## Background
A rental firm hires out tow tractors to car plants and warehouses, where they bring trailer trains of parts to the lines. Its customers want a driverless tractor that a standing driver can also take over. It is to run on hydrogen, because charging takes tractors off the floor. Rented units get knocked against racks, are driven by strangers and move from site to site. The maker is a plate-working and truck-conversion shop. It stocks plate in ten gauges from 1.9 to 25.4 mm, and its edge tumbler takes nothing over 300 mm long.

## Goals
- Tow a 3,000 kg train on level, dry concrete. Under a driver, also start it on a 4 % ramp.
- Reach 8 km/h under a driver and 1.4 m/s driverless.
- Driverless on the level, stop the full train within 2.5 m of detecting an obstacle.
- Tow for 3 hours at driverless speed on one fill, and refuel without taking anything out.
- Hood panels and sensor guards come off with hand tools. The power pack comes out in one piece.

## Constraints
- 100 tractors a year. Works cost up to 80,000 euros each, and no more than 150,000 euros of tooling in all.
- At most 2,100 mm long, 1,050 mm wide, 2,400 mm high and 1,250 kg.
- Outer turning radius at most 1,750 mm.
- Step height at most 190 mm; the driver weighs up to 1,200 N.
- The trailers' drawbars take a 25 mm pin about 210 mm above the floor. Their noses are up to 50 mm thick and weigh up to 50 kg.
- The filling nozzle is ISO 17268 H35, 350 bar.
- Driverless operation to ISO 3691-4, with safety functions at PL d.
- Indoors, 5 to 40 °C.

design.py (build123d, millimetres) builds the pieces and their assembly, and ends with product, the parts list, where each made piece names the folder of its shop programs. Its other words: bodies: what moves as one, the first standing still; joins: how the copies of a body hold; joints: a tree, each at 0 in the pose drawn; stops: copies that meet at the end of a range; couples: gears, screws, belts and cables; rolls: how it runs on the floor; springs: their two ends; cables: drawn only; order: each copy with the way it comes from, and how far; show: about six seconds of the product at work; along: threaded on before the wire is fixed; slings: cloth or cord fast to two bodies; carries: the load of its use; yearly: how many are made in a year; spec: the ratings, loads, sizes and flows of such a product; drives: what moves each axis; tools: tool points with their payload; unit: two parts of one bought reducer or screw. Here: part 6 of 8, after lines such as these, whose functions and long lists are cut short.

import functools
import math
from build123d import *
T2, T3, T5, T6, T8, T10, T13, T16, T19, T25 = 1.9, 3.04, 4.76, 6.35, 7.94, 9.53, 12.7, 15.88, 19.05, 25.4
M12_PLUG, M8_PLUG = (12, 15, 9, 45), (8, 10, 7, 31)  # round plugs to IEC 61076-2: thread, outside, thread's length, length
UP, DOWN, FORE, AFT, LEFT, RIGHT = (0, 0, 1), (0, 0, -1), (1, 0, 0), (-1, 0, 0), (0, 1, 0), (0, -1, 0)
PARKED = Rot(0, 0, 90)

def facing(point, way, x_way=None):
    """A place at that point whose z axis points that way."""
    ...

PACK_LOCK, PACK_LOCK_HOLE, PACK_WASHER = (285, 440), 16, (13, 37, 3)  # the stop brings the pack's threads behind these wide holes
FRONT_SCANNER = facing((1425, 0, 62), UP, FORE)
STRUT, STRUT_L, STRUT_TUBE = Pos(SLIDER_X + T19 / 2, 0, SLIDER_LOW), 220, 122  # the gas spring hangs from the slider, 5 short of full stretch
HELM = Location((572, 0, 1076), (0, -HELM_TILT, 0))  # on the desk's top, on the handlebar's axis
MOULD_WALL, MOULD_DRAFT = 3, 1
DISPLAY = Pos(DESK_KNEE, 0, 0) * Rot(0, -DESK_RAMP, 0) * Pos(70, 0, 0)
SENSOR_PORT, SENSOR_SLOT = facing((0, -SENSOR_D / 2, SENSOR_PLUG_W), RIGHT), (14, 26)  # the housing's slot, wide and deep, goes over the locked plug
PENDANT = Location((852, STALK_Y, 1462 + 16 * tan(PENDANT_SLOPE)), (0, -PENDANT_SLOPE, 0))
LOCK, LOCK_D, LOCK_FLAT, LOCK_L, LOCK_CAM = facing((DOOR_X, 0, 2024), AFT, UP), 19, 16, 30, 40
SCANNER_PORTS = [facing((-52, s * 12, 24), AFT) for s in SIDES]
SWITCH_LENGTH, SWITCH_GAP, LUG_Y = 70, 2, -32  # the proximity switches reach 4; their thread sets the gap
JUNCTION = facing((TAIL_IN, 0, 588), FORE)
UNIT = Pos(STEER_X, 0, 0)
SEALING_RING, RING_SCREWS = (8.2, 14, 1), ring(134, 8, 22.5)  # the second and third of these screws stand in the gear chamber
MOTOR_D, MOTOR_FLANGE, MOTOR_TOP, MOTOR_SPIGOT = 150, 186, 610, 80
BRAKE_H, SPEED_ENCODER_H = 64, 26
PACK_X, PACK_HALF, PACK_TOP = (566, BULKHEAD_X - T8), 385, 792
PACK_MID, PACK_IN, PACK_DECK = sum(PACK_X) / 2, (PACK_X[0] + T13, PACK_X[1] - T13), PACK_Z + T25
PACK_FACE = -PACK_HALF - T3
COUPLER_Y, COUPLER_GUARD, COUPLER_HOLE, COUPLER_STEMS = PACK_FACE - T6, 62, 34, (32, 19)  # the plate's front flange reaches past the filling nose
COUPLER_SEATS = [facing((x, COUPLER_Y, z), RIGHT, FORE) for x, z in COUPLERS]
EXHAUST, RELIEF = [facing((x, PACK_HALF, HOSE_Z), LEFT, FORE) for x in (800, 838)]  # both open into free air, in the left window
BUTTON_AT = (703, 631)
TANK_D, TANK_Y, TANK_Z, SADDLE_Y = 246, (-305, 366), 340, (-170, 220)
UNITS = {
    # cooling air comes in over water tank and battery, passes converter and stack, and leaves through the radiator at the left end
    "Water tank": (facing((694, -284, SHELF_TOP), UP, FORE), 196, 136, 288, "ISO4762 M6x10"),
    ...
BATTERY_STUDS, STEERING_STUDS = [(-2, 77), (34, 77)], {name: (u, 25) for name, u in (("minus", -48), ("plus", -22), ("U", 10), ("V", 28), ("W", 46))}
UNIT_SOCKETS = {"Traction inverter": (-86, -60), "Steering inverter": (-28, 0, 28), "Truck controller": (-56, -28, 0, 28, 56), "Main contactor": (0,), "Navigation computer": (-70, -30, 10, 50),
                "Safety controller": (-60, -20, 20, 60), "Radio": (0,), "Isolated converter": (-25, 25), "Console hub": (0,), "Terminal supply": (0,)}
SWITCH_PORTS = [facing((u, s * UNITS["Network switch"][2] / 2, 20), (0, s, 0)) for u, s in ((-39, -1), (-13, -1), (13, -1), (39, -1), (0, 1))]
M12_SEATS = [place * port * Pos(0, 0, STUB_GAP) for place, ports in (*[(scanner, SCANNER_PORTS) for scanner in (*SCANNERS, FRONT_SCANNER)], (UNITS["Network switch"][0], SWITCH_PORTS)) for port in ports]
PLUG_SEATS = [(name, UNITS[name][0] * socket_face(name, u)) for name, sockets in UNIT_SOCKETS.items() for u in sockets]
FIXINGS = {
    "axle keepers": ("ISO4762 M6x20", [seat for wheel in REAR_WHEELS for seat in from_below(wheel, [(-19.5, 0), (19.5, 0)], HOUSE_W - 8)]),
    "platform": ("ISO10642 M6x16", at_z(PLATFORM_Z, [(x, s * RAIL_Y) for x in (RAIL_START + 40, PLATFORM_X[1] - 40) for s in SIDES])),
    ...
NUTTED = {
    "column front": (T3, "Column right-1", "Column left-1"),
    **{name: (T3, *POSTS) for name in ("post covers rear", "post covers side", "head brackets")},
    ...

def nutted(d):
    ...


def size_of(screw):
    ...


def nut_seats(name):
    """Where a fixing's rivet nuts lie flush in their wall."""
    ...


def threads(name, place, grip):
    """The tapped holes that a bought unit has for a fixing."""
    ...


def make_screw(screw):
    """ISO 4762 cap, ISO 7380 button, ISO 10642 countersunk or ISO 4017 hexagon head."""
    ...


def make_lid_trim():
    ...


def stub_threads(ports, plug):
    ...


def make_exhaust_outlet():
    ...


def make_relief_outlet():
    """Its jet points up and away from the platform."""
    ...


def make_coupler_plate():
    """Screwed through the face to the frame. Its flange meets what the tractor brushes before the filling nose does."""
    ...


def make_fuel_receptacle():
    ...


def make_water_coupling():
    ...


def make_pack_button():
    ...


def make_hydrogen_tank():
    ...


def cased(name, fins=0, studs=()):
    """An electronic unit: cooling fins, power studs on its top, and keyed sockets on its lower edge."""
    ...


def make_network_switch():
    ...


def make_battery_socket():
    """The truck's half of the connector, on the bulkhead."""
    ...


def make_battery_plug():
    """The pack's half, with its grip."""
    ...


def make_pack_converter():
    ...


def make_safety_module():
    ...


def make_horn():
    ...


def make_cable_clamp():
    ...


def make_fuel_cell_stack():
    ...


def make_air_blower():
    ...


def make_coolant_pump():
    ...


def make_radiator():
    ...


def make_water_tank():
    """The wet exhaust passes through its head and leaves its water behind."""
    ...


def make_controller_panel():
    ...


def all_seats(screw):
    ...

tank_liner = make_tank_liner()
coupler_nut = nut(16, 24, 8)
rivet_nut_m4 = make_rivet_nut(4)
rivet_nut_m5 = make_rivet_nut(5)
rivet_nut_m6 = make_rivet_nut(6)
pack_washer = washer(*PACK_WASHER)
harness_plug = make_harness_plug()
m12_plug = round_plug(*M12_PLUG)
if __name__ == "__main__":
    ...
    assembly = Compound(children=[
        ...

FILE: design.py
        PARKED * Pos(0, 0, PACK_TOP + T3) * make_lid_trim(),  # Lid trim-1
        *[PARKED * seat * Pos(0, 0, -PACK_WASHER[2]) * pack_washer for seat in FIXINGS["pack lock"][1]],  # Pack washer
        PARKED * make_coupler_plate(),  # Coupler plate-1
        PARKED * COUPLER_SEATS[0] * make_fuel_receptacle(),  # Fuel receptacle-1
        PARKED * COUPLER_SEATS[1] * make_water_coupling(),  # Water coupling-1
        *[PARKED * seat * Pos(0, 0, -T6 - 8) * coupler_nut for seat in COUPLER_SEATS],  # Coupler nut
        PARKED * EXHAUST * make_exhaust_outlet(),  # Exhaust outlet-1
        PARKED * RELIEF * make_relief_outlet(),  # Relief outlet-1
        PARKED * facing((BUTTON_AT[0], PACK_FACE, BUTTON_AT[1]), RIGHT, FORE) * make_pack_button(),  # Pack button-1
        PARKED * facing((PACK_MID, 0, TANK_Z), LEFT) * make_hydrogen_tank(),  # Hydrogen tank-1
        *[PARKED * facing((PACK_MID, y - 15, TANK_Z), LEFT) * tank_liner for y in SADDLE_Y],  # Tank liner
        PARKED * UNITS["Buffer battery"][0] * cased("Buffer battery", studs=BATTERY_STUDS),  # Buffer battery-1
        PARKED * UNITS["Pack converter"][0] * make_pack_converter(),  # Pack converter-1
        PARKED * UNITS["Fuel cell stack"][0] * make_fuel_cell_stack(),  # Fuel cell stack-1
        PARKED * UNITS["Air blower"][0] * make_air_blower(),  # Air blower-1
        PARKED * UNITS["Coolant pump"][0] * make_coolant_pump(),  # Coolant pump-1
        PARKED * UNITS["Radiator"][0] * make_radiator(),  # Radiator-1
        PARKED * UNITS["Water tank"][0] * make_water_tank(),  # Water tank-1
        PARKED * UNITS["Traction inverter"][0] * cased("Traction inverter", fins=12, studs=[(u, 45) for u in (-80, -50, 0, 30, 60)]),  # Traction inverter-1
        PARKED * UNITS["Steering inverter"][0] * cased("Steering inverter", fins=8, studs=list(STEERING_STUDS.values())),  # Steering inverter-1
        PARKED * UNITS["Truck controller"][0] * cased("Truck controller"),  # Truck controller-1
        PARKED * UNITS["Main contactor"][0] * cased("Main contactor", studs=[(-15, 0), (15, 0)]),  # Main contactor-1
        PARKED * UNITS["Main fuse"][0] * cased("Main fuse", studs=[(-20, 0), (20, 0)]),  # Main fuse-1
        PARKED * UNITS["Steering fuse"][0] * cased("Steering fuse", studs=[(-15, 0), (15, 0)]),  # Steering fuse-1
        PARKED * UNITS["Control fuse"][0] * cased("Control fuse", studs=[(-15, 0), (15, 0)]),  # Control fuse-1
        PARKED * UNITS["Battery socket"][0] * make_battery_socket(),  # Battery socket-1
        PARKED * UNITS["Battery socket"][0] * make_battery_plug(),  # Battery plug-1
        PARKED * UNITS["Minus terminal"][0] * cased("Minus terminal", studs=[(-15, 0), (15, 0)]),  # Minus terminal-1
        PARKED * UNITS["Safety module"][0] * make_safety_module(),  # Safety module-1
        PARKED * UNITS["Horn"][0] * make_horn(),  # Horn-1
        PARKED * UNITS["Cable clamp"][0] * make_cable_clamp(),  # Cable clamp-1
        PARKED * UNITS["Magnet sensor"][0] * cased("Magnet sensor"),  # Magnet sensor-1
        PARKED * UNITS["Network switch"][0] * make_network_switch(),  # Network switch-1
        PARKED * UNITS["Navigation computer"][0] * cased("Navigation computer", fins=14),  # Navigation computer-1
        PARKED * UNITS["Safety controller"][0] * cased("Safety controller"),  # Safety controller-1
        PARKED * UNITS["Radio"][0] * cased("Radio"),  # Radio-1
        PARKED * UNITS["Isolated converter"][0] * cased("Isolated converter", fins=8),  # Isolated converter-1
        PARKED * UNITS["Console hub"][0] * cased("Console hub"),  # Console hub-1
        PARKED * UNITS["Terminal supply"][0] * cased("Terminal supply"),  # Terminal supply-1
        PARKED * make_controller_panel(),  # Controller panel-1
        *[PARKED * seat * harness_plug for _, seat in PLUG_SEATS],  # Harness plug
        *[PARKED * seat * m12_plug for seat in M12_SEATS],  # M12 plug
        *[PARKED * seat * rivet_nut_m4 for name in nutted(4) for seat in nut_seats(name)],  # Rivet nut M4
        *[PARKED * seat * rivet_nut_m5 for name in nutted(5) for seat in nut_seats(name)],  # Rivet nut M5
        *[PARKED * seat * rivet_nut_m6 for name in nutted(6) for seat in nut_seats(name)],  # Rivet nut M6
        *[PARKED * seat * make_screw("ISO10642 M6x16") for seat in all_seats("ISO10642 M6x16")],  # Sunk screw M6x16
        *[PARKED * seat * make_screw("ISO10642 M6x20") for seat in all_seats("ISO10642 M6x20")],  # Sunk screw M6x20
        *[PARKED * seat * make_screw("ISO10642 M8x20") for seat in all_seats("ISO10642 M8x20")],  # Sunk screw M8x20
        *[PARKED * seat * make_screw("ISO10642 M8x30") for seat in all_seats("ISO10642 M8x30")],  # Sunk screw M8x30
        *[PARKED * seat * make_screw("ISO4017 M12x25") for seat in all_seats("ISO4017 M12x25")],  # Hex bolt M12x25
        *[PARKED * seat * make_screw("ISO4017 M12x30") for seat in all_seats("ISO4017 M12x30")],  # Hex bolt M12x30
        *[PARKED * seat * make_screw("ISO4017 M12x35") for seat in all_seats("ISO4017 M12x35")],  # Hex bolt M12x35
        *[PARKED * seat * make_screw("ISO4762 M3x14") for seat in all_seats("ISO4762 M3x14")],  # Cap screw M3x14
        *[PARKED * seat * make_screw("ISO4762 M4x20") for seat in all_seats("ISO4762 M4x20")],  # Cap screw M4x20
        *[PARKED * seat * make_screw("ISO4762 M5x12") for seat in all_seats("ISO4762 M5x12")],  # Cap screw M5x12
        *[PARKED * seat * make_screw("ISO4762 M5x25") for seat in all_seats("ISO4762 M5x25")],  # Cap screw M5x25
        *[PARKED * seat * make_screw("ISO4762 M5x50") for seat in all_seats("ISO4762 M5x50")],  # Cap screw M5x50
        *[PARKED * seat * make_screw("ISO4762 M6x10") for seat in all_seats("ISO4762 M6x10")],  # Cap screw M6x10
        *[PARKED * seat * make_screw("ISO4762 M6x12") for seat in all_seats("ISO4762 M6x12")],  # Cap screw M6x12
        *[PARKED * seat * make_screw("ISO4762 M6x16") for seat in all_seats("ISO4762 M6x16")],  # Cap screw M6x16
        *[PARKED * seat * make_screw("ISO4762 M6x20") for seat in all_seats("ISO4762 M6x20")],  # Cap screw M6x20
        *[PARKED * seat * make_screw("ISO4762 M6x70") for seat in all_seats("ISO4762 M6x70")],  # Cap screw M6x70
        *[PARKED * seat * make_screw("ISO4762 M6x80") for seat in all_seats("ISO4762 M6x80")],  # Cap screw M6x80
        *[PARKED * seat * make_screw("ISO4762 M8x20") for seat in all_seats("ISO4762 M8x20")],  # Cap screw M8x20
        *[PARKED * seat * make_screw("ISO4762 M8x25") for seat in all_seats("ISO4762 M8x25")],  # Cap screw M8x25
        *[PARKED * seat * make_screw("ISO4762 M8x30") for seat in all_seats("ISO4762 M8x30")],  # Cap screw M8x30
        *[PARKED * seat * make_screw("ISO4762 M8x35") for seat in all_seats("ISO4762 M8x35")],  # Cap screw M8x35
        *[PARKED * seat * make_screw("ISO4762 M8x60") for seat in all_seats("ISO4762 M8x60")],  # Cap screw M8x60
        *[PARKED * seat * make_screw("ISO4762 M10x16") for seat in all_seats("ISO4762 M10x16")],  # Cap screw M10x16
        *[PARKED * seat * make_screw("ISO4762 M10x120") for seat in all_seats("ISO4762 M10x120")],  # Cap screw M10x120
        *[PARKED * seat * make_screw("ISO4762 M12x30") for seat in all_seats("ISO4762 M12x30")],  # Cap screw M12x30
        *[PARKED * seat * make_screw("ISO4762 M12x40") for seat in all_seats("ISO4762 M12x40")],  # Cap screw M12x40
        *[PARKED * seat * make_screw("ISO4762 M16x30") for seat in all_seats("ISO4762 M16x30")],  # Cap screw M16x30
        *[PARKED * seat * make_screw("ISO7380 M4x6") for seat in all_seats("ISO7380 M4x6")],  # Button screw M4x6
        *[PARKED * seat * make_screw("ISO7380 M4x8") for seat in all_seats("ISO7380 M4x8")],  # Button screw M4x8
        *[PARKED * seat * make_screw("ISO7380 M4x10") for seat in all_seats("ISO7380 M4x10")],  # Button screw M4x10
        *[PARKED * seat * make_screw("ISO7380 M4x12") for seat in all_seats("ISO7380 M4x12")],  # Button screw M4x12
        *[PARKED * seat * make_screw("ISO7380 M4x16") for seat in all_seats("ISO7380 M4x16")],  # Button screw M4x16
        *[PARKED * seat * make_screw("ISO7380 M5x10") for seat in all_seats("ISO7380 M5x10")],  # Button screw M5x10
        *[PARKED * seat * make_screw("ISO7380 M5x16") for seat in all_seats("ISO7380 M5x16")],  # Button screw M5x16
        *[PARKED * seat * make_screw("ISO7380 M6x12") for seat in all_seats("ISO7380 M6x12")],  # Button screw M6x12
        *[PARKED * seat * make_screw("ISO7380 M6x16") for seat in all_seats("ISO7380 M6x16")],  # Button screw M6x16
        *[PARKED * seat * make_screw("ISO7380 M6x20") for seat in all_seats("ISO7380 M6x20")],  # Button screw M6x20
        *[PARKED * seat * make_screw("ISO7380 M8x12") for seat in all_seats("ISO7380 M8x12")],  # Button screw M8x12
        *[PARKED * seat * make_screw("ISO7380 M8x16") for seat in all_seats("ISO7380 M8x16")],  # Button screw M8x16
        *[PARKED * seat * make_screw("ISO7380 M8x20") for seat in all_seats("ISO7380 M8x20")],  # Button screw M8x20
        *[PARKED * seat * make_screw("ISO7380 M8x25") for seat in all_seats("ISO7380 M8x25")],  # Button screw M8x25
    ])

# ---------------------------------------------------------------- product

S235 = "mild steel S235"
RED, GREY, BLACK, PALE, PACK_GREY = "#e0281a paint", "#3b3d41 paint", "#1d1e20 paint", "#c4c6c8 paint", "#4b5258 paint"
HEADS = {"ISO4762": "Cap screw", "ISO7380": "Button screw", "ISO10642": "Sunk screw", "ISO4017": "Hex bolt"}


def screw_name(screw):
    return f"{HEADS[screw.split()[0]]} {screw.split()[1]}"


PIECES = {
    "Floor plate": {"folder": "floor_plate", "material": S235, "finish": RED},
    "Tail plate": {"folder": "tail_plate", "material": S235, "finish": RED},
    "Wheel house": {"folder": "wheel_house", "material": S235, "finish": RED},
    "Fender": {"folder": "fender", "material": S235, "finish": RED},
    "Fender side": {"folder": "fender_side", "material": S235, "finish": RED},
    "Side guard right": {"folder": "side_guard_right", "material": S235, "finish": RED},
    "Side guard left": {"folder": "side_guard_left", "material": S235, "finish": RED},
    "Platform rail": {"folder": "platform_rail", "material": S235, "finish": RED},
    "Step rib": {"folder": "step_rib", "material": S235, "finish": RED},
    "Column right": {"folder": "column_right", "material": S235, "finish": RED},
    "Column left": {"folder": "column_left", "material": S235, "finish": RED},
    "Column roof": {"folder": "column_roof", "material": S235, "finish": RED},
    "Mast pad": {"folder": "mast_pad", "material": S235, "finish": RED},
    "Mast shim": {"folder": "mast_shim", "material": S235, "finish": "zinc steel"},
    "Bay wall": {"folder": "bay_wall", "material": S235, "finish": RED},
    "Bulkhead": {"folder": "bulkhead", "material": S235, "finish": RED},
    "Pack guide": {"folder": "pack_guide", "material": S235, "finish": RED},
    "Pack stop": {"folder": "pack_stop", "material": S235, "finish": RED},
    "Bay floor": {"folder": "bay_floor", "material": S235, "finish": RED},
    "Bay side": {"folder": "bay_side", "material": S235, "finish": RED},
    "Bay top": {"folder": "bay_top", "material": S235, "finish": RED},
    "Nose skirt": {"folder": "nose_skirt", "material": S235, "finish": RED},
    "Carrier ledge": {"folder": "carrier_ledge", "material": S235, "finish": RED},
    "Hood ear": {"folder": "hood_ear", "material": S235, "finish": RED},
    "Wing boss": {"folder": "wing_boss", "material": S235, "finish": RED},
    "Console boss": {"folder": "console_boss", "material": S235, "finish": RED},
    "Guide boss": {"folder": "guide_boss", "material": S235, "finish": RED},
    "Hood boss": {"folder": "hood_boss", "material": S235, "finish": RED},
    "Bumper boss": {"folder": "bumper_boss", "material": S235, "finish": RED},
    "Platform": {"folder": "platform", "material": S235, "finish": GREY},
    "Switch mat": {"bought": "presence switch mat 24 V, two channels, self-adhesive, cut out for the platform's screws", "material": "PVC", "finish": "black plastic", "grams": 500},
    "Mat": {"folder": "mat", "material": "rubber", "finish": "#77777a rubber"},
    "Column front": {"folder": "column_front", "material": S235, "finish": GREY},
    "Runner": {"folder": "runner", "material": "acetal (POM)", "finish": "black plastic"},
    "Reflector": {"bought": "oval reflector 100 x 44, with two screw holes", "material": "acrylic", "finish": "#8e1420 plastic", "grams": 25},
    "Hole plug": {"bought": "blind rubber grommet for a 30 hole", "material": "rubber", "finish": "black rubber", "grams": 9},
    "Antistatic strap": {"bought": "antistatic strap 26 x 150, conductive", "material": "rubber", "finish": "black rubber", "grams": 18},
    "Cheek right": {"folder": "cheek_right", "material": "ABS", "finish": "#e0281a plastic"},
    "Cheek left": {"folder": "cheek_left", "material": "ABS", "finish": "#e0281a plastic"},
    "Nose cover": {"folder": "nose_cover", "material": "ABS", "finish": "#232426 plastic"},
    "Cover grommet": {"bought": "rubber grommet for a 38 hole in 3 sheet, slit", "material": "rubber", "finish": "black rubber", "grams": 4.4},
    "Cover band": {"folder": "cover_band", "material": "ABS", "finish": "#232426 plastic"},
    "Large washer": {"bought": "large washer ISO 7093 M6, 6.4 x 18 x 1.6", "material": "steel", "finish": "blackened steel", "grams": 2.8},
    "Cheek washer": {"bought": "ISO7089 M8", "finish": "zinc steel"},
    "Bay lid": {"folder": "bay_lid", "material": "ABS", "finish": "#2b2c2f plastic"},
    "Lid hatch": {"bought": "rubber access cover with pull tab for a 130 hole in 3 sheet", "material": "rubber", "finish": "black rubber", "grams": 57},
    "Lid spacer": {"bought": "spacer sleeve 9 x 16 x 15", "material": "steel", "finish": "zinc steel", "grams": 16},
    "Bumper": {"folder": "bumper", "material": S235, "finish": GREY},
    "Bumper top": {"folder": "bumper_top", "material": S235, "finish": GREY},
    "Bumper shelf": {"folder": "bumper_shelf", "material": S235, "finish": GREY},
    "Wing grommet": {"bought": "rubber grommet for a 38 hole in 5 sheet", "material": "rubber", "finish": "black rubber", "grams": 5},
    "Wing right": {"folder": "wing_right", "material": S235, "finish": GREY},
    "Wing left": {"folder": "wing_left", "material": S235, "finish": GREY},
    "Wing cap": {"folder": "wing_cap", "material": S235, "finish": GREY},
    "Knee panel": {"folder": "knee_panel", "material": S235, "finish": GREY},
    "Column guide": {"folder": "column_guide", "material": "structural steel S355", "finish": GREY},
    "Strut foot": {"folder": "strut_foot", "material": S235, "finish": GREY},
    "Slider": {"folder": "slider", "material": S235, "finish": "zinc steel"},
    "Slide sleeve": {"folder": "slide_sleeve", "material": "steel C45", "finish": "steel"},
    "Strut tube": {"bought": "gas spring 6/15, stroke 100, length 225, 150 N, M6 ends", "material": "steel", "finish": "black paint", "grams": 62, "threads": [{"male": True, "d": 6, "pitch": 1, "from": [0, 0, 0], "to": [0, 0, 8]}]},
    "Strut rod": {"bought": "gas spring 6/15, stroke 100, length 225, 150 N, M6 ends", "material": "steel", "finish": "chrome", "grams": 28, "threads": [{"male": True, "d": 6, "pitch": 1, "from": [0, 0, -STRUT_L], "to": [0, 0, -STRUT_L - 8]}]},
    "Steering column": {"folder": "steering_column", "material": S235, "finish": GREY},
    "Steering column back": {"folder": "steering_column_back", "material": S235, "finish": GREY},
    "Head plate": {"folder": "head_plate", "material": S235, "finish": GREY},
    "Desk tub": {"folder": "desk_tub", "material": "ABS", "finish": "#2e2f32 plastic"},
    "Desk top": {"folder": "desk_top", "material": "ABS", "finish": "#2e2f32 plastic"},
    "Insert": {"bought": "INSERT M5x8"},
    "Display": {"bought": "truck display 24 V, CAN", "material": "PC", "finish": "#9a9ea2 plastic", "grams": 320, "threads": threads("display", HELM * DISPLAY, MOULD_WALL)},
    "Desk stop": {"bought": "emergency stop button 22 mm, push-in, keyed, 2 NC", "material": "PA6", "finish": "#b01c1c plastic", "grams": 50},
    "Key switch": {"bought": "key switch 22 mm, push-in, keyed, manual / off / automatic, two channels", "material": "PA6", "finish": "black plastic", "grams": 55},
    "Horn button": {"bought": "push button 22 mm, push-in, keyed, 1 NO", "material": "PA6", "finish": "black plastic", "grams": 25},
    "Knob": {"bought": "round knob 42 with stud M8x20", "material": "PA6", "finish": "black plastic", "grams": 40, "threads": [{"male": True, "d": 8, "pitch": 1.25, "from": [0, 0, 0], "to": [0, 0, -20]}]},
    "Clamping lever": {"bought": "clamping lever 110 with stud M12x30", "material": "zinc", "finish": "black paint", "grams": 230, "threads": [{"male": True, "d": 12, "pitch": 1.75, "from": [0, 0, 0], "to": [0, 0, -30]}]},
    "Helm housing": {"folder": "helm_housing", "material": "aluminium 6061-T6", "finish": "aluminium"},
    "Helm shaft": {"folder": "helm_shaft", "material": "steel C45", "finish": "steel"},
    "Helm bearing inner": {"bought": "BEARING 6004"},
    "Helm bearing outer": {"bought": "BEARING 6004"},
    "Circlip": {"bought": "shaft circlip DIN 471 20 x 1.2, groove 19 x 1.3", "material": "spring steel", "finish": "blackened steel", "grams": 1.308},
    "Set screw": {"bought": "ISO4026 M4x6"},
    "Stop pin": {"bought": "ISO2338 12x50"},
    "Stop dowel": {"bought": "ISO2338 10x35"},
    "Steering sensor case": {"bought": "two-channel steering angle sensor 5 V with centring spring, D shaft and M8 socket", "material": "PBT-GF30", "finish": "black plastic", "grams": 70, "threads": threads("steering sensor", HELM, T13) + stub_threads([SENSOR_PORT], M8_PLUG)},
    "Steering sensor shaft": {"bought": "two-channel steering angle sensor 5 V with centring spring, D shaft and M8 socket", "material": "steel", "finish": "steel", "grams": 15},
    "Sensor plug": {"bought": "M8 plug IEC 61076-2-104, straight, coded, moulded on its lead", "material": "TPU", "finish": "black plastic", "grams": 6, "threads": [{"male": False, "d": 8, "pitch": 1, "from": [0, 0, 0], "to": [0, 0, M8_PLUG[2]]}]},
    "Handlebar right": {"folder": "handlebar_right", "material": "PA6-GF30", "finish": "#2e2f32 plastic"},
    "Handlebar left": {"folder": "handlebar_left", "material": "PA6-GF30", "finish": "#2e2f32 plastic"},
    "Grip right": {"folder": "grip_right", "material": "PA12", "finish": "black plastic"},
    "Grip left": {"folder": "grip_left", "material": "PA12", "finish": "black plastic"},
    "Butterfly right": {"folder": "butterfly_right", "material": "PA12", "finish": "#f0561e plastic"},
    "Butterfly left": {"folder": "butterfly_left", "material": "PA12", "finish": "#f0561e plastic"},
    "Yoke": {"folder": "yoke", "material": "structural steel S355", "finish": "zinc steel"},
    "Grip bar": {"folder": "grip_bar", "material": "structural steel S355", "finish": "zinc steel"},
    "Link rod": {"folder": "link_rod", "material": "steel C45", "finish": "zinc steel"},
    "Travel switch case": {"bought": "hollow-shaft butterfly travel switch 24 V with return spring and end stops", "material": "PA6-GF30", "finish": "black plastic", "grams": 110},
    "Travel switch shaft": {"bought": "hollow-shaft butterfly travel switch 24 V with return spring and end stops", "material": "steel", "finish": "steel", "grams": 70},
    "Backrest post": {"folder": "backrest_post", "material": S235, "finish": BLACK},
    "Backrest cap": {"folder": "backrest_cap", "material": "PA12", "finish": "#2e2f32 plastic"},
    "Backrest slider": {"folder": "backrest_slider", "material": S235, "finish": "zinc steel"},
    "Backrest sleeve": {"folder": "backrest_sleeve", "material": "steel C45", "finish": "steel"},
    "Backrest lever": {"bought": "adjustable clamping lever 88 with stud M8x20", "material": "zinc", "finish": "black paint", "grams": 100, "threads": [{"male": True, "d": 8, "pitch": 1.25, "from": [0, 0, 0], "to": [0, 0, -20]}]},
    "Backrest shell": {"folder": "backrest_shell", "material": "aluminium 5052-H32", "finish": BLACK},
    "Backrest cushion": {"folder": "backrest_cushion", "material": "foam", "finish": "#222325 foam"},
    "Rack arm": {"folder": "rack_arm", "material": S235, "finish": PALE},
    "Arm foot": {"folder": "arm_foot", "material": "aluminium 6061-T6", "finish": PALE},
    "Lower bar": {"folder": "lower_bar", "material": "aluminium 6061-T6", "finish": BLACK},
    "Bar collar": {"bought": "clamp collar 32 for accessories, with its screw", "material": "aluminium 6061-T6", "finish": "aluminium", "grams": 50},
    "Upper bar": {"folder": "upper_bar", "material": "aluminium 6061-T6", "finish": PALE},
    "Rack plate": {"folder": "rack_plate", "material": S235, "finish": GREY},
    "Cradle": {"bought": "hand terminal with bar code reader, latched in its charging cradle, 12 V", "material": "PC-ABS", "finish": "black plastic", "grams": 450},
    "Hand terminal": {"bought": "hand terminal with bar code reader, latched in its charging cradle, 12 V", "material": "PC-ABS", "finish": "#4a4d52 plastic", "grams": 520},
    "Pendant arm": {"folder": "pendant_arm", "material": "structural steel S355", "finish": GREY},
    "Pendant": {"bought": "radio hand control with grip, its stem tapped M6", "material": "PC-ABS", "finish": "#a9abb2 plastic", "grams": 420, "threads": threads("pendant", PENDANT, T6)},
    "Post right": {"folder": "post_right", "material": S235, "finish": GREY},
    "Post left": {"folder": "post_left", "material": S235, "finish": GREY},
    "Post cap": {"folder": "post_cap", "material": S235, "finish": GREY},
    "Top rail": {"folder": "top_rail", "material": S235, "finish": GREY},
    "Mast foot right": {"folder": "mast_foot_right", "material": S235, "finish": GREY},
    "Mast foot left": {"folder": "mast_foot_left", "material": S235, "finish": GREY},
    "Crossbeam": {"folder": "crossbeam", "material": S235, "finish": GREY},
    "Beam grommet": {"bought": "rubber grommet for a 20 hole in 4 sheet", "material": "rubber", "finish": "black rubber", "grams": 2.3},
    "Trunk grommet": {"bought": "rubber grommet for a 38 hole in 4 sheet", "material": "rubber", "finish": "black rubber", "grams": 4.7},
    "Prow grommet": {"bought": "rubber grommet for a 46 hole in 5 sheet", "material": "rubber", "finish": "black rubber", "grams": 6},
    "Post grommet": {"bought": "rubber grommet for a 38 hole in 3 sheet", "material": "rubber", "finish": "black rubber", "grams": 4.4},

    "Mast washer": {"bought": "ISO7089 M16", "finish": "zinc steel"},
    "Beam cover": {"folder": "beam_cover", "material": S235, "finish": GREY},
    "Beam hatch": {"folder": "beam_hatch", "material": S235, "finish": GREY},
    "Post cover right": {"folder": "post_cover_right", "material": S235, "finish": GREY},
    "Post cover left": {"folder": "post_cover_left", "material": S235, "finish": GREY},
    "Service socket": {"bought": "flanged service socket with cap, Ethernet", "material": "PA6", "finish": "#2c4a9a plastic", "grams": 30},
    "Spot lamp": {"bought": "LED floor spot lamp 24 V 6 W, narrow beam from the side of its barrel", "material": "aluminium", "finish": "black paint", "grams": 330},
    "Head bracket": {"folder": "head_bracket", "material": S235, "finish": GREY},
    "Head skin": {"folder": "head_skin", "material": S235, "finish": RED},
    "Head floor": {"folder": "head_floor", "material": S235, "finish": PALE},
    "Head side": {"folder": "head_side", "material": S235, "finish": RED},
    "Head shim": {"bought": "slotted shim 30 x 30 x 2 for M6, from a set of 0.5 to 4", "material": "steel", "finish": "zinc steel", "grams": 12},
    "Antenna": {"bought": "WLAN puck antenna 2.4 and 5 GHz, stud M12x1, with coaxial lead", "material": "ASA", "finish": "black plastic", "grams": 70, "threads": [{"male": True, "d": 12, "pitch": 1, "from": [0, 0, 0], "to": [0, 0, -14]}]},
    "Head sill": {"folder": "head_sill", "material": S235, "finish": RED},
    "Corner plate right": {"folder": "corner_plate_right", "material": S235, "finish": RED},
    "Corner plate left": {"folder": "corner_plate_left", "material": S235, "finish": RED},
    "Lock keeper": {"folder": "lock_keeper", "material": S235, "finish": RED},
    "Gear plate": {"folder": "gear_plate", "material": S235, "finish": RED},
    "Plate grommet": {"bought": "rubber grommet for a 20 hole in 3 sheet", "material": "rubber", "finish": "black rubber", "grams": 2.1},
    "Head door": {"folder": "head_door", "material": S235, "finish": RED},
    "Stay lug": {"folder": "stay_lug", "material": S235, "finish": RED},
    "Door stay": {"bought": "check strap 16 x 1.2, 418 between its eyelets", "material": "nylon webbing", "finish": "black fabric", "grams": 9},
    "Fixed leaf": {"bought": "piano hinge 40 x 1.2, 690 long, steel", "material": "steel", "finish": "black paint", "grams": 200},
    "Moving leaf": {"bought": "piano hinge 40 x 1.2, 690 long, steel", "material": "steel", "finish": "black paint", "grams": 165},
    "Lock barrel": {"bought": "cam lock 19 x 30, cam 40, 2 keys, keyed alike", "material": "zinc die-cast", "finish": "chrome", "grams": 29, "threads": [{"male": True, "d": 19, "pitch": 1, "from": [0, 0, 0], "to": [0, 0, -LOCK_L]}]},
    "Lock plug": {"bought": "cam lock 19 x 30, cam 40, 2 keys, keyed alike", "material": "zinc die-cast", "finish": "zinc steel", "grams": 34},
    "Lock nut": {"bought": "cam lock 19 x 30, cam 40, 2 keys, keyed alike", "material": "steel", "finish": "zinc steel", "grams": 3.2, "threads": [{"male": False, "d": 19, "pitch": 1, "from": [0, 0, -2], "to": [0, 0, -5]}]},
    "Filter fan": {"bought": "filter fan 60 mm with louvred grille, 24 V 2 W", "material": "ABS", "finish": "black plastic", "grams": 110},
    "Amber lamp": {"bought": "LED direction lamp, amber, 24 V 2 W", "material": "PC", "finish": "#f29a12 plastic", "grams": 60},
    "Stop body": {"bought": "emergency stop button 22 mm, 40 mm head, twist release, 2 NC", "material": "PA6", "finish": "yellow plastic", "grams": 14, "threads": [{"male": True, "d": 22, "pitch": 1.5, "from": [0, 0, -0.5], "to": [0, 0, -13]}]},
    "Stop head": {"bought": "emergency stop button 22 mm, 40 mm head, twist release, 2 NC", "material": "PA6", "finish": "red plastic", "grams": 14},
    "Stop nut": {"bought": "emergency stop button 22 mm, 40 mm head, twist release, 2 NC", "material": "PA6", "finish": "grey plastic", "grams": 4, "threads": [{"male": False, "d": 22, "pitch": 1.5, "from": [0, 0, -8], "to": [0, 0, -2]}]},
    "Stop contacts": {"bought": "emergency stop button 22 mm, 40 mm head, twist release, 2 NC", "material": "PA6", "finish": "grey plastic", "grams": 28},
    "Lamp driver board": {"folder": "lamp_driver_board", "material": "FR4", "finish": "green"},
    "Board spacer": {"bought": "spacer sleeve 3.2 x 6 x 8", "material": "PA6", "finish": "white plastic", "grams": 0.2},
    "Scanner tray right": {"folder": "scanner_tray_right", "material": "structural steel S355", "finish": RED},
    "Scanner tray left": {"folder": "scanner_tray_left", "material": "structural steel S355", "finish": RED},
    "Scanner guard right": {"folder": "scanner_guard_right", "material": "structural steel S355", "finish": GREY},
    "Scanner guard left": {"folder": "scanner_guard_left", "material": "structural steel S355", "finish": GREY},
    "Scanner base": {"bought": "safety laser scanner 270 degrees, 24 V 4 W, 3 m protective field, two OSSD outputs, scan data by Ethernet", "material": "aluminium", "finish": "#e8d20a paint", "grams": 550, "threads": threads("front scanner", FRONT_SCANNER, T5) + stub_threads(SCANNER_PORTS, M12_PLUG)},
    "Scanner optics": {"bought": "safety laser scanner 270 degrees, 24 V 4 W, 3 m protective field, two OSSD outputs, scan data by Ethernet", "material": "PC", "finish": "black plastic", "grams": 350},
    "Tail grommet": {"bought": "rubber grommet for a 20 hole in 13 plate", "material": "rubber", "finish": "black rubber", "grams": 3.6},
    "Floor light": {"bought": "LED floor light, green, 24 V 1.5 W", "material": "PC", "finish": "#30e0b0 plastic", "grams": 20},
    "Hitch back": {"folder": "hitch_back", "material": "structural steel S355", "finish": BLACK},
    "Hitch jaw": {"folder": "hitch_jaw", "material": "structural steel S355", "finish": BLACK},
    "Switch lug": {"folder": "switch_lug", "material": S235, "finish": BLACK},
    "Pin guide": {"folder": "pin_guide", "material": S235, "finish": BLACK},
    "Hitch pin": {"folder": "hitch_pin", "material": "alloy steel 42CrMo4", "finish": "zinc steel"},
    "Hitch spring": {"folder": "hitch_spring", "material": "spring steel", "finish": "steel"},
    "Hitch handle": {"folder": "hitch_handle", "material": "structural steel S355", "finish": BLACK},
    "Eye bolt": {"bought": "eye bolt DIN 580 M8", "material": "steel", "finish": "zinc steel", "grams": 55, "threads": [{"male": True, "d": 8, "pitch": 1.25, "from": [0, 0, 0], "to": [0, 0, -13]}]},
    "Cord stop": {"bought": "swaged stop sleeve 12 x 16 for 4 mm wire rope", "material": "aluminium", "finish": "aluminium", "grams": 4},
    "Rope clip": {"bought": "wire rope clip for 4 mm rope", "material": "steel", "finish": "zinc steel", "grams": 14},
    "Proximity switch": {"bought": "inductive proximity switch M12x1, 70 long, 24 V, range 4", "material": "brass", "finish": "nickel", "grams": 35, "threads": [{"male": True, "d": 12, "pitch": 1, "from": [0, 0, 0], "to": [0, 0, SWITCH_LENGTH]}]},
    "Switch nut": {"bought": "hex lock nut M12x1, 15 across flats, 2.5 high", "material": "brass", "finish": "nickel", "grams": 1.7, "threads": [{"male": False, "d": 12, "pitch": 1, "from": [0, 0, 0], "to": [0, 0, 2.5]}]},
    "Stop block": {"folder": "stop_block", "material": "aluminium 6061-T6", "finish": "aluminium"},
    "Hitch guard": {"folder": "hitch_guard", "material": S235, "finish": GREY},
    "Guard back": {"folder": "guard_back", "material": S235, "finish": GREY},
    "Cable gland": {"bought": "cable gland M20x1.5", "material": "PA6", "finish": "black plastic", "grams": 10, "threads": [{"male": True, "d": 20, "pitch": 1.5, "from": [0, 0, 0], "to": [0, 0, -T13]}]},
    "Junction box": {"bought": "passive field distributor for lights, scanners, mat and hitch switch, 24 V, on its bracket", "material": "PA6-GF30", "finish": "black plastic", "grams": 450, "threads": threads("junction box", JUNCTION, T13)},
    "Rear hub": {"folder": "rear_hub", "material": "steel C45", "finish": GREY},
    "Rear tyre": {"bought": "press-on polyurethane band 250 x 80 - 170", "material": "polyurethane on a steel band", "finish": "#2a2a2a rubber", "grams": 3900},
    "Rear bearing inner": {"bought": "sealed ball bearing 6205-2RS C3, 25 x 52 x 15", "material": "bearing steel 100Cr6", "finish": "ground steel", "grams": 40},
    "Rear bearing outer": {"bought": "sealed ball bearing 6205-2RS C3, 25 x 52 x 15", "material": "bearing steel 100Cr6", "finish": "ground steel", "grams": 88},
    "Rear axle": {"folder": "rear_axle", "material": "alloy steel 42CrMo4", "finish": "steel"},
    "Inner spacer": {"folder": "inner_spacer", "material": S235, "finish": "steel"},
    "Middle spacer": {"folder": "middle_spacer", "material": S235, "finish": "steel"},
    "Outer spacer": {"folder": "outer_spacer", "material": S235, "finish": "steel"},
    "Axle shim": {"bought": "support ring 25 x 35 x 2, steel, DIN 988", "material": "steel", "finish": "steel", "grams": 7.3},
    "Drive hub": {"folder": "drive_hub", "material": "steel C45", "finish": GREY},
    "Drive tyre": {"bought": "press-on polyurethane band 254 x 102 - 165.1", "material": "polyurethane on a steel band", "finish": "#2a2a2a rubber", "grams": 5400},
    "Wheel shaft": {"folder": "wheel_shaft", "material": "alloy steel 42CrMo4", "finish": "steel"},
    "Crown spacer": {"folder": "crown_spacer", "material": S235, "finish": "steel"},
    "Crown wheel": {"bought": "spiral bevel reducer set 9:37, lapped pair", "material": "16MnCr5", "finish": "ground steel", "grams": 1750},
    "Bevel pinion": {"bought": "spiral bevel reducer set 9:37, lapped pair", "material": "16MnCr5", "finish": "ground steel", "grams": 400, "threads": [{"male": True, "d": 16, "pitch": 2, "from": [0, 0, 311], "to": [0, 0, 323]}]},
    "Wheel bearing cup": {"bought": "taper roller bearing 30208, 40 x 80 x 19.75", "material": "bearing steel 100Cr6", "finish": "ground steel", "grams": 139},
    "Pinion bearing cup": {"bought": "taper roller bearing 30204, 20 x 47 x 15.25", "material": "bearing steel 100Cr6", "finish": "ground steel", "grams": 40},
    "Wheel bearing cone": {"bought": "taper roller bearing 30208, 40 x 80 x 19.75", "material": "bearing steel 100Cr6", "finish": "ground steel", "grams": 281},
    "Pinion bearing cone": {"bought": "taper roller bearing 30204, 20 x 47 x 15.25", "material": "bearing steel 100Cr6", "finish": "ground steel", "grams": 80},
    "Shaft seal": {"bought": "rotary shaft seal 50 x 68 x 8, type A, nbr", "material": "rubber", "finish": "black rubber", "grams": 30},
    "Cover seal": {"bought": "ORING 147.7x2.4"},
    "Crown key": {"bought": "parallel key DIN 6885 A 12 x 8 x 45", "material": "steel C45", "finish": "steel", "grams": 32},
    "Lay key": {"bought": "parallel key DIN 6885 A 6 x 6 x 32", "material": "steel C45", "finish": "steel", "grams": 8.6},
    "Motor key": {"bought": "parallel key DIN 6885 A 5 x 5 x 20", "material": "steel C45", "finish": "steel", "grams": 4},
    "Hub key": {"bought": "parallel key DIN 6885 A 6 x 6 x 20", "material": "steel C45", "finish": "steel", "grams": 5},
    "Crown shim": {"bought": "shim ring 40 x 50 x 1, steel, DIN 988", "material": "steel", "finish": "steel", "grams": 5.5},
    "Cup shim": {"bought": "shim ring 70 x 80 x 0.5, steel", "material": "steel", "finish": "steel", "grams": 4.5},
    "Pinion shim": {"bought": "shim ring 20 x 28 x 0.5, steel, DIN 988", "material": "steel", "finish": "steel", "grams": 1.2},
    "Pinion spacer": {"folder": "pinion_spacer", "material": "steel C45", "finish": "steel"},
    "Shaft end washer": {"bought": "end washer 13 x 48 x 5", "material": "steel", "finish": "steel", "grams": 65},
    "Pinion washer": {"bought": "large washer 6.4 x 24 x 2", "material": "steel", "finish": "zinc steel", "grams": 7},
    "Lay nut": {"bought": "thin all-metal self-locking nut M16, 24 across flats, 8 high", "material": "steel", "finish": "zinc steel", "grams": 18, "threads": [{"male": False, "d": 16, "pitch": 2, "from": [0, 0, 0], "to": [0, 0, 8]}]},
    "Pinion sleeve": {"folder": "pinion_sleeve", "material": "steel C45", "finish": "steel"},
    "Lay gear": {"folder": "lay_gear", "material": "case-hardening steel 16MnCr5", "finish": "steel"},
    "Motor pinion": {"folder": "motor_pinion", "material": "case-hardening steel 16MnCr5", "finish": "steel"},
    "Steering pinion": {"folder": "steering_pinion", "material": "case-hardening steel 16MnCr5", "finish": "steel"},
    "Gear case": {"folder": "gear_case", "material": "ductile iron", "finish": GREY},
    "Case dowel": {"bought": "ISO2338 6x24"},
    "Case cover": {"folder": "case_cover", "material": "cast iron", "finish": GREY},
    "Oil plug": {"bought": "magnetic screw plug M10 with sealing ring", "material": "steel", "finish": "zinc steel", "grams": 8, "threads": [{"male": True, "d": 10, "pitch": 1.5, "from": [0, 0, 0], "to": [0, 0, -10]}]},
    "Breather": {"bought": "breather valve M10 with baffle and sealing ring", "material": "brass", "finish": "brass", "grams": 14, "threads": [{"male": True, "d": 10, "pitch": 1.5, "from": [0, 0, 0], "to": [0, 0, -10]}]},
    "Turntable": {"folder": "turntable", "material": S235, "finish": GREY},
    "Sealing ring": {"bought": "sealing ring DIN 7603 A 8 x 14 x 1, copper", "material": "copper", "finish": "copper", "grams": 0.9},
    "Slewing gear ring": {"bought": "sealed four-point slewing ring 192 x 306 x 38 with centring spigots and outer gear, module 3, 100 teeth", "material": "42CrMo4", "finish": "steel", "grams": 5900, "threads": threads("slewing ring below", UNIT, T16) + threads("slewing ring in oil", UNIT, T16 + SEALING_RING[2])},
    "Slewing inner ring": {"bought": "sealed four-point slewing ring 192 x 306 x 38 with centring spigots and outer gear, module 3, 100 teeth", "material": "42CrMo4", "finish": "steel", "grams": 4500, "threads": threads("slewing ring above", UNIT, T19)},
    "Carrier": {"folder": "carrier", "material": S235, "finish": GREY},
    "Motor stator": {"bought": "induction traction motor 24 V 3 kW, 9 N m, 3300 rpm, with terminal box, glands, shaft seal, sensor bearing and temperature probe", "material": "steel", "finish": "black paint", "grams": 19000, "threads": threads("brake", UNIT, BRAKE_H)},
    "Motor rotor": {"bought": "induction traction motor 24 V 3 kW, 9 N m, 3300 rpm, with terminal box, glands, shaft seal, sensor bearing and temperature probe", "material": "steel", "finish": "steel", "grams": 8000, "threads": [{"male": False, "d": 6, "pitch": 1, "from": [0, 0, 290.5], "to": [0, 0, 302.5]}]},
    "Brake body": {"bought": "spring-applied brake 32 N m, 24 kJ a stop, 24 V, bore 20, 150 x 64, flange", "material": "steel", "finish": "zinc steel", "grams": 5400, "threads": threads("speed encoder", UNIT * Pos(0, 0, MOTOR_TOP), 3)},
    "Brake disc": {"bought": "spring-applied brake 32 N m, 24 kJ a stop, 24 V, bore 20, 150 x 64, flange", "material": "steel", "finish": "black", "grams": 420},
    "Speed encoder": {"bought": "bearingless safety speed encoder 24 V", "material": "aluminium", "finish": "aluminium", "grams": 140},
    "Steering motor case": {"bought": "steering servo motor 24 V 0.3 kW, 3000 rpm, with resolver, terminal box and planetary gearbox 50:1", "material": "steel", "finish": "black paint", "grams": 5600},
    "Steering motor shaft": {"bought": "steering servo motor 24 V 0.3 kW, 3000 rpm, with resolver, terminal box and planetary gearbox 50:1", "material": "steel", "finish": "steel", "grams": 240, "threads": [{"male": False, "d": 6, "pitch": 1, "from": [0, 0, -51.5], "to": [0, 0, -39.5]}]},
    "Steering encoder case": {"bought": "two-channel multiturn absolute safety encoder 24 V, on a bearing flange", "material": "aluminium", "finish": "aluminium", "grams": 520},
    "Steering encoder shaft": {"bought": "two-channel multiturn absolute safety encoder 24 V, on a bearing flange", "material": "steel", "finish": "steel", "grams": 240, "threads": [{"male": False, "d": 6, "pitch": 1, "from": [0, 0, -51.5], "to": [0, 0, -39.5]}]},
    "Pack base": {"folder": "pack_base", "material": S235, "finish": PACK_GREY},
    "Pack wall": {"folder": "pack_wall", "material": S235, "finish": PACK_GREY},
    "Pack end": {"folder": "pack_end", "material": S235, "finish": PACK_GREY},
    "Pack frame": {"folder": "pack_frame", "material": S235, "finish": PACK_GREY},
    "Tank saddle": {"folder": "tank_saddle", "material": S235, "finish": PACK_GREY},
    "Shelf ledge": {"folder": "shelf_ledge", "material": S235, "finish": PACK_GREY},
    "Tank clamp": {"folder": "tank_clamp", "material": S235, "finish": PACK_GREY},
    "Pack shelf": {"folder": "pack_shelf", "material": S235, "finish": PACK_GREY},
    "Pack face": {"folder": "pack_face", "material": S235, "finish": PACK_GREY},
    "Pack lid": {"folder": "pack_lid", "material": S235, "finish": PACK_GREY},
    "Lid trim": {"bought": "rubber edge trim for 3 sheet, 525 long", "material": "rubber", "finish": "black rubber", "grams": 15},
    "Pack washer": {"bought": "large washer ISO 7093 M12, 13 x 37 x 3", "material": "steel", "finish": "zinc steel", "grams": 22},
    "Coupler plate": {"folder": "coupler_plate", "material": "mild steel S235", "finish": "#8c1620 paint"},
    "Fuel receptacle": {"bought": "hydrogen receptacle ISO 17268 H35 with check valve and nozzle sensor", "material": "stainless steel 316", "finish": "stainless steel", "grams": 350, "threads": [{"male": True, "d": 16, "pitch": 2, "from": [0, 0, 0], "to": [0, 0, -COUPLER_STEMS[0]]}]},
    "Water coupling": {"bought": "dry-break water coupling with dust cap", "material": "acetal (POM)", "finish": "#3f93dc plastic", "grams": 90, "threads": [{"male": True, "d": 16, "pitch": 2, "from": [0, 0, 0], "to": [0, 0, -COUPLER_STEMS[1]]}]},
    "Coupler nut": {"bought": "thin hex nut M16, 24 across flats, 8 high", "material": "stainless steel 304", "finish": "stainless steel", "grams": 18, "threads": [{"male": False, "d": 16, "pitch": 2, "from": [0, 0, 0], "to": [0, 0, 8]}]},
    "Exhaust outlet": {"bought": "hose outlet M20x1.5 with gauze", "material": "stainless steel 316", "finish": "stainless steel", "grams": 46, "threads": [{"male": True, "d": 20, "pitch": 1.5, "from": [0, 0, 0], "to": [0, 0, -T13]}]},
    "Relief outlet": {"bought": "hydrogen vent outlet M16 for 10 mm tube, jet at 45 degrees, with blow-off film", "material": "stainless steel 316", "finish": "stainless steel", "grams": 42, "threads": [{"male": True, "d": 16, "pitch": 2, "from": [0, 0, 0], "to": [0, 0, -T13]}]},
    "Pack button": {"bought": "on / off button with status ring 22 mm, push-in, keyed, 24 V", "material": "PC", "finish": "#a4a7aa plastic", "grams": 35},
    "Hydrogen tank": {"bought": "hydrogen tank 26 L, 350 bar, with solenoid valve, regulator, thermal relief with vent port and rubber liners", "material": "aluminium liner, carbon wrap", "finish": "#303236 paint", "grams": 21000},
    "Tank liner": {"bought": "hydrogen tank 26 L, 350 bar, with solenoid valve, regulator, thermal relief with vent port and rubber liners", "material": "rubber", "finish": "black rubber", "grams": 116},
    "Buffer battery": {"bought": "lithium-ion battery 25.6 V 80 Ah, 11 kW peak, with BMS, thermistors, fuse and contactor", "material": "aluminium", "finish": "#2d5fa0 paint", "grams": 22000},
    "Pack converter": {"bought": "fuel cell converter 3 kW with pack controller, cell monitor and hydrogen sensor", "material": "aluminium", "finish": "aluminium", "grams": 4500},
    "Fuel cell stack": {"bought": "PEM fuel cell stack 2.6 kW, 24 V, liquid cooled, with a purge valve into its air outlet", "material": "graphite", "finish": "#3a3d42 paint", "grams": 13000},
    "Air blower": {"bought": "cathode air blower 24 V 150 W with filter", "material": "aluminium", "finish": "aluminium", "grams": 1800},
    "Coolant pump": {"bought": "coolant pump 24 V 40 W with deionising filter", "material": "PPS-GF40", "finish": "#2a62b8 plastic", "grams": 700},
    "Radiator": {"bought": "radiator and condenser with fan 24 V 60 W, header tank and 0.5 bar filler cap", "material": "aluminium", "finish": "black paint", "grams": 2900},
    "Water tank": {"bought": "product water tank 6 L with separator head, dip tube and level switch", "material": "HDPE", "finish": "white plastic", "grams": 750},
    "Traction inverter": {"bought": "AC traction inverter 24 V 450 A with fan and two-channel safe torque off", "material": "aluminium", "finish": "aluminium", "grams": 2900},
    "Steering inverter": {"bought": "steering inverter 24 V 50 A, CANopen Safety, with resolver input and two-channel safe torque off", "material": "aluminium", "finish": "aluminium", "grams": 700},
    "Truck controller": {"bought": "truck controller 24 V, CAN, with fused outputs", "material": "aluminium", "finish": "black paint", "grams": 650},
    "Main contactor": {"bought": "main contactor 24 V 250 A, 600 A peak, with mirror contact", "material": "PBT-GF30", "finish": "black plastic", "grams": 620},
    "Main fuse": {"bought": "strip fuse 355 A in its holder", "material": "bakelite", "finish": "black plastic", "grams": 120},
    "Steering fuse": {"bought": "strip fuse 50 A in its holder", "material": "PA6-GF30", "finish": "black plastic", "grams": 45},
    "Control fuse": {"bought": "strip fuse 15 A in its holder", "material": "PA6-GF30", "finish": "black plastic", "grams": 45},
    "Battery socket": {"bought": "battery connector EN 1175, 320 A, latching plug with grip and socket with foot gasket, four pilot contacts", "material": "PA6", "finish": "black plastic", "grams": 480},
    "Battery plug": {"bought": "battery connector EN 1175, 320 A, latching plug with grip and socket with foot gasket, four pilot contacts", "material": "PA6", "finish": "black plastic", "grams": 470},
    "Minus terminal": {"bought": "insulated terminal bar with two studs, 500 A", "material": "PA6-GF30", "finish": "black plastic", "grams": 130},
    "Safety module": {"bought": "two-channel safe input and output module 24 V, PL d, with two encoder inputs, safe outputs for brake, contactor and torque off, and safety bus", "material": "PC", "finish": "yellow plastic", "grams": 380},
    "Horn": {"bought": "electronic horn and warning sounder 24 V, 105 dB", "material": "ABS", "finish": "black plastic", "grams": 160},
    "Cable clamp": {"bought": "split cable clamp on a stand-off, for three leads of 12 and three of 5", "material": "PA6-GF30", "finish": "black plastic", "grams": 230},
    "Magnet sensor": {"bought": "floor magnet sensor bar 400, 24 V 3 W, Ethernet, reads at 20 to 60 above the floor", "material": "aluminium", "finish": "aluminium", "grams": 900},
    "Network switch": {"bought": "Ethernet switch with five M12 ports, fed through its uplink", "material": "zinc", "finish": "grey paint", "grams": 330, "threads": stub_threads(SWITCH_PORTS, M12_PLUG)},
    "Navigation computer": {"bought": "fanless navigation computer 24 V 40 W with gyro", "material": "aluminium", "finish": "black paint", "grams": 2300},
    "Safety controller": {"bought": "two-channel safety controller 24 V", "material": "PC", "finish": "yellow plastic", "grams": 700},
    "Radio": {"bought": "industrial WLAN client 24 V 5 W with antenna socket", "material": "aluminium", "finish": "grey paint", "grams": 350},
    "Isolated converter": {"bought": "isolated DC/DC converter 24 V / 24 V 200 W", "material": "aluminium", "finish": "aluminium", "grams": 550},
    "Console hub": {"bought": "two-channel CANopen Safety input module for the console, 24 V", "material": "PA6-GF30", "finish": "black plastic", "grams": 70},
    "Terminal supply": {"bought": "DC/DC converter 24 V / 12 V 30 W", "material": "aluminium", "finish": "black paint", "grams": 300},
    "Controller panel": {"folder": "controller_panel", "material": "aluminium 5052-H32", "finish": "aluminium"},
    "Harness plug": {"bought": "sealed harness plug 24 x 16, keyed, with latch", "material": "PA6", "finish": "grey plastic", "grams": 12},
    "M12 plug": {"bought": "M12 plug IEC 61076-2-101, straight, coded, moulded on its lead", "material": "TPU", "finish": "black plastic", "grams": 14, "threads": [{"male": False, "d": 12, "pitch": 1, "from": [0, 0, 0], "to": [0, 0, M12_PLUG[2]]}]},
    "Rivet nut M4": {"bought": "blind rivet nut M4, countersunk head, multigrip, sheet 1.5-5, steel", "material": "steel", "finish": "zinc steel", "grams": 1.1, "threads": [{"male": False, "d": 4, "pitch": 0.7, "from": [0, 0, -4.5], "to": [0, 0, -9]}]},
    "Rivet nut M5": {"bought": "blind rivet nut M5, countersunk head, multigrip, sheet 1.5-5, steel", "material": "steel", "finish": "zinc steel", "grams": 1.6, "threads": [{"male": False, "d": 5, "pitch": 0.8, "from": [0, 0, -5.0], "to": [0, 0, -10.5]}]},
    "Rivet nut M6": {"bought": "blind rivet nut M6, countersunk head, multigrip, sheet 1.5-5, steel", "material": "steel", "finish": "zinc steel", "grams": 3.4, "threads": [{"male": False, "d": 6, "pitch": 1, "from": [0, 0, -5.5], "to": [0, 0, -12]}]},
    **{screw_name(screw): {"bought": screw, "finish": "zinc steel"} for screw, _ in FIXINGS.values()},
}


def named(name, *numbers):
    return [f"{name}-{n}" for n in numbers or (1,)]


def firsts(*names):
    return [f"{name}-1" for name in names]


def screws_of(fixing):
    """The copies of a fixing's screws, each with its seat."""
    screw, seats = FIXINGS[fixing]
    before = sum(len(FIXINGS[name][1]) for name in list(FIXINGS)[:list(FIXINGS).index(fixing)] if FIXINGS[name][0] == screw)
    return {f"{screw_name(screw)}-{before + k + 1}": seat for k, seat in enumerate(seats)}


def screws(*fixings):
    return [copy for fixing in fixings for copy in screws_of(fixing)]


def nuts_of(fixing):
    """The copies of a fixing's rivet nuts, each with its seat."""
    d = size_of(FIXINGS[fixing][0])[0]
    before = sum(len(FIXINGS[name][1]) for name in nutted(d)[:nutted(d).index(fixing)])
    return {f"Rivet nut M{d}-{before + k + 1}": seat for k, seat in enumerate(nut_seats(fixing))}


def nuts(*fixings):
    return [copy for fixing in fixings for copy in nuts_of(fixing)]


def plugs_of(*units):
    """The copies of those units' harness plugs, each with its seat."""
    return {f"Harness plug-{k}": seat for k, (name, seat) in enumerate(PLUG_SEATS, 1) if name in units}


def parked(point, digits=5):
    """A point or a direction of the datum, as it lies in the assembly."""
    return [round(v, digits) + 0.0 for v in (PARKED * Pos(*point)).position]


def axis_of(place, sign=1):
    return tuple(round(v, 6) + 0.0 for v in Plane(place).z_dir * sign)


def joined(how, base, *others):
    return [[other, base, how] for other in others]


HANDS = ("right", "left")
# Stop buttons, key switch, horn and pack buttons and the knee panel's knobs move too, but are drawn at rest with the body that carries them
BODIES = {
    "frame": firsts("Floor plate"),
    "steering": [*firsts("Gear case", "Case cover", "Cover seal", "Cup shim", "Breather", "Shaft seal", "Pinion sleeve", "Turntable", "Slewing gear ring", "Motor stator", "Brake body", "Speed encoder"),
                 *named("Oil plug", 1, 2), *named("Case dowel", 1, 2), *named("Wheel bearing cup", 1, 2), *named("Pinion bearing cup", 1, 2), *named("Sealing ring", 1, 2, 3, 4, 5, 6),
                 *screws("case cover", "sleeve", "turntable", "slewing ring below", "slewing ring in oil", "traction motor", "brake", "speed encoder")],
    "drive wheel": [*firsts("Drive hub", "Drive tyre", "Wheel shaft", "Crown spacer", "Crown shim", "Crown wheel", "Crown key", "Shaft end washer"), *named("Wheel bearing cone", 1, 2), *screws("wheel", "wheel shaft end")],
    "lay shaft": [*firsts("Bevel pinion", "Pinion spacer", "Lay gear", "Lay key", "Lay nut"), *named("Pinion shim", 1, 2), *named("Pinion bearing cone", 1, 2)],
    "rotor": [*firsts("Motor rotor", "Motor pinion", "Motor key", "Hub key", "Brake disc", "Pinion washer"), *screws("motor pinion")],
    "steering pinion": ["Steering motor shaft-1", "Steering pinion-1", "Hub key-2", "Pinion washer-2", *screws("steering pinion")],
    "encoder pinion": ["Steering encoder shaft-1", "Steering pinion-2", "Hub key-3", "Pinion washer-3", *screws("encoder pinion")],
    "right rear wheel": ["Rear hub-1", "Rear tyre-1", *named("Rear bearing outer", 1, 2)],
    "left rear wheel": ["Rear hub-2", "Rear tyre-2", *named("Rear bearing outer", 3, 4)],
    "column": [*firsts("Steering column", "Steering column back", "Head plate", "Slider", "Strut tube", "Desk tub", "Desk top", "Display", "Desk stop", "Key switch", "Horn button", "Console hub", "Helm housing", "Steering sensor case", "Sensor plug"),
               *named("Slide sleeve", 1, 2), *named("Insert", 1, 2, 3, 4), *named("Helm bearing outer", 1, 2), *named("Stop dowel", 1, 2), *plugs_of("Console hub"),
               *screws("steering column", "helm housing", "steering sensor", "desk", "display", "Console hub")],
    "column lever": firsts("Clamping lever"),
    "handlebar": [*firsts("Helm shaft", "Circlip", "Stop pin", "Set screw", "Steering sensor shaft", "Handlebar right", "Handlebar left", "Grip right", "Grip left", "Travel switch case"), *named("Helm bearing inner", 1, 2),
                  *firsts("Yoke", "Grip bar"), *named("Large washer", 3, 4), *named("Insert", 5, 6, 7, 8, 9), *screws("handlebar ties", "handlebar clamp", "yoke", "travel switch", "grips")],
    "butterfly": [*firsts("Travel switch shaft", "Butterfly right", "Butterfly left", "Link rod"), *screws("butterflies")],
    "hitch pin": [*firsts("Hitch pin", "Hitch handle", "Eye bolt", "Cord stop"), *named("Rope clip", 1, 2, 3, 4)],
    "backrest": [*firsts("Backrest shell", "Backrest cushion", "Backrest slider"), *named("Backrest sleeve", 1, 2, 3, 4), *screws("backrest shell")],
    "backrest lever": firsts("Backrest lever"),
    "head door": [*firsts("Head door", "Stay lug", "Moving leaf", "Lock barrel", "Lock nut"), *nuts("hinge on door"), *screws("hinge on door", "stay on door")],
    "door lock": firsts("Lock plug"),
}

JOINS = [
    # chassis
    *joined("weld", "Floor plate-1", "Tail plate-1", "Bay wall-1", *named("Wheel house", 1, 2), *named("Platform rail", 1, 2), *named("Step rib", 1, 2, 3, 4)),
    *[join for n in (1, 2) for join in joined("weld", f"Platform rail-{n}", "Bay wall-1", "Bay floor-1", "Bulkhead-1", *named("Step rib", 2 * n - 1, 2 * n))],
    *joined("weld", "Tail plate-1", *named("Wheel house", 1, 2), *named("Fender side", 1, 2), "Column right-1", "Column left-1"),
    *[join for n, hand in enumerate(HANDS, 1) for join in (
        *joined("weld", f"Fender-{n}", f"Wheel house-{n}", f"Fender side-{n}", f"Column {hand}-1"), [f"Side guard {hand}-1", f"Fender side-{n}", "weld"],
        *joined("weld", f"Column {hand}-1", "Column roof-1", f"Mast pad-{n}"), *joined("weld", f"Bay side-{n}", "Bay wall-1", "Bulkhead-1", "Bay floor-1", "Bay top-1"),
        [f"Wing cap-{n}", f"Wing {hand}-1", "weld"])],
    ["Column right-1", "Column left-1", "weld"], ["Pack stop-1", "Bay side-2", "weld"],
    *joined("weld", "Bay wall-1", "Bay floor-1", "Bay top-1", *named("Wing boss", 1, 2, 3, 4), *named("Console boss", 1, 2), *named("Guide boss", 1, 2, 3, 4)),
    *joined("weld", "Bulkhead-1", "Pack guide-1", "Bay floor-1", "Bay top-1", "Nose skirt-1", *named("Carrier ledge", 1, 2), *named("Hood ear", 1, 2)),
    *joined("weld", "Nose skirt-1", *named("Carrier ledge", 1, 2), *named("Hood boss", 2, 4, 5), *named("Bumper boss", 1, 2, 3, 4)),
    ["Hood boss-1", "Hood ear-1", "weld"], ["Hood boss-3", "Hood ear-2", "weld"],
    ["Switch mat-1", "Platform-1", "glue"], ["Mat-1", "Switch mat-1", "rests"],  # between column, wheel houses and wings; it lifts out and bares the platform's screws
    # hood, bumper, console and backrest
    *joined("glue", "Nose cover-1", *named("Cover band", 1, 2)),
    *joined("weld", "Bumper-1", "Bumper top-1", "Bumper shelf-1"), ["Bumper shelf-1", "Bumper top-1", "weld"], ["Strut foot-1", "Column guide-1", "weld"],
    *joined("weld", "Steering column-1", "Steering column back-1", "Head plate-1"), ["Steering column back-1", "Head plate-1", "weld"],
    *joined("snap", "Desk top-1", "Desk stop-1", "Key switch-1", "Horn button-1"), *joined("press", "Desk top-1", *named("Insert", 1, 2, 3, 4)),
    *joined("press", "Helm housing-1", *named("Helm bearing outer", 1, 2), *named("Stop dowel", 1, 2)),
    *joined("press", "Helm shaft-1", *named("Helm bearing inner", 1, 2), "Stop pin-1"),
    *joined("press", "Handlebar right-1", *named("Insert", 5, 6, 7, 8, 9)),  # all nine inserts are knurled and melted in
    ["Grip bar-1", "Yoke-1", "weld"],  # on the side away from the travel switch
    ["Backrest cap-1", "Backrest post-1", "glue"], ["Backrest cushion-1", "Backrest shell-1", "glue"], *joined("clamp", "Lower bar-1", *named("Bar collar", 1, 2)),
    ["Hand terminal-1", "Cradle-1", "rests"],  # the bought cradle also latches it
    # mast, head box and hitch
    *[join for n, hand in enumerate(HANDS, 1) for join in (
        *joined("weld", f"Post {hand}-1", f"Post cap-{n}", "Top rail-1", f"Mast foot {hand}-1"), ["Crossbeam-1", f"Mast foot {hand}-1", "weld"],
        *joined("weld", f"Head side-{n}", "Head skin-1", "Head sill-1", "Gear plate-1", f"Corner plate {hand}-1"), [f"Hitch jaw-{n}", "Hitch back-1", "weld"])],
    *joined("weld", "Head skin-1", "Head sill-1", "Lock keeper-1"), ["Stay lug-1", "Head door-1", "weld"], ["Switch lug-1", "Hitch jaw-2", "weld"],
    # wheels and drive unit
    *joined("press", "Rear hub-1", "Rear tyre-1", *named("Rear bearing outer", 1, 2)), *joined("press", "Rear hub-2", "Rear tyre-2", *named("Rear bearing outer", 3, 4)),
    ["Drive tyre-1", "Drive hub-1", "press"], *joined("press", "Gear case-1", "Wheel bearing cup-1", "Shaft seal-1", *named("Case dowel", 1, 2)), ["Wheel bearing cup-2", "Case cover-1", "press"],
    *joined("press", "Pinion sleeve-1", *named("Pinion bearing cup", 1, 2)), *joined("press", "Wheel shaft-1", *named("Wheel bearing cone", 1, 2)), *joined("press", "Bevel pinion-1", *named("Pinion bearing cone", 1, 2)),
    # harness plugs and rivet nuts
    *[[plug, f"{name}-1", "snap"] for name in UNIT_SOCKETS for plug in plugs_of(name)],
    *[[copy, walls[k * len(walls) // len(nuts(fixing))], "crimp"] for fixing, (_, *walls) in NUTTED.items() for k, copy in enumerate(nuts(fixing))],
    # fuel cell pack
    *joined("weld", "Pack base-1", *named("Pack wall", 1, 2), "Pack end-1", "Pack frame-1", *named("Tank saddle", 1, 2)),
    *[join for n in (1, 2) for join in joined("weld", f"Pack wall-{n}", "Pack end-1", "Pack frame-1", *named("Tank saddle", 1, 2), *named("Shelf ledge", 2 * n - 1, 2 * n))],
    ["Pack button-1", "Pack face-1", "snap"], *[join for n in (1, 2) for join in ([f"Tank liner-{n}", "Hydrogen tank-1", "glue"], [f"Tank liner-{n}", f"Tank clamp-{n}", "clamp"])],
]


def hinge(name, on, place, **more):
    return {"name": name, "type": "hinge", "on": on, "moves": name, "at": parked(place.position), "axis": parked(axis_of(place)), **more}


STEER_SWING = 90
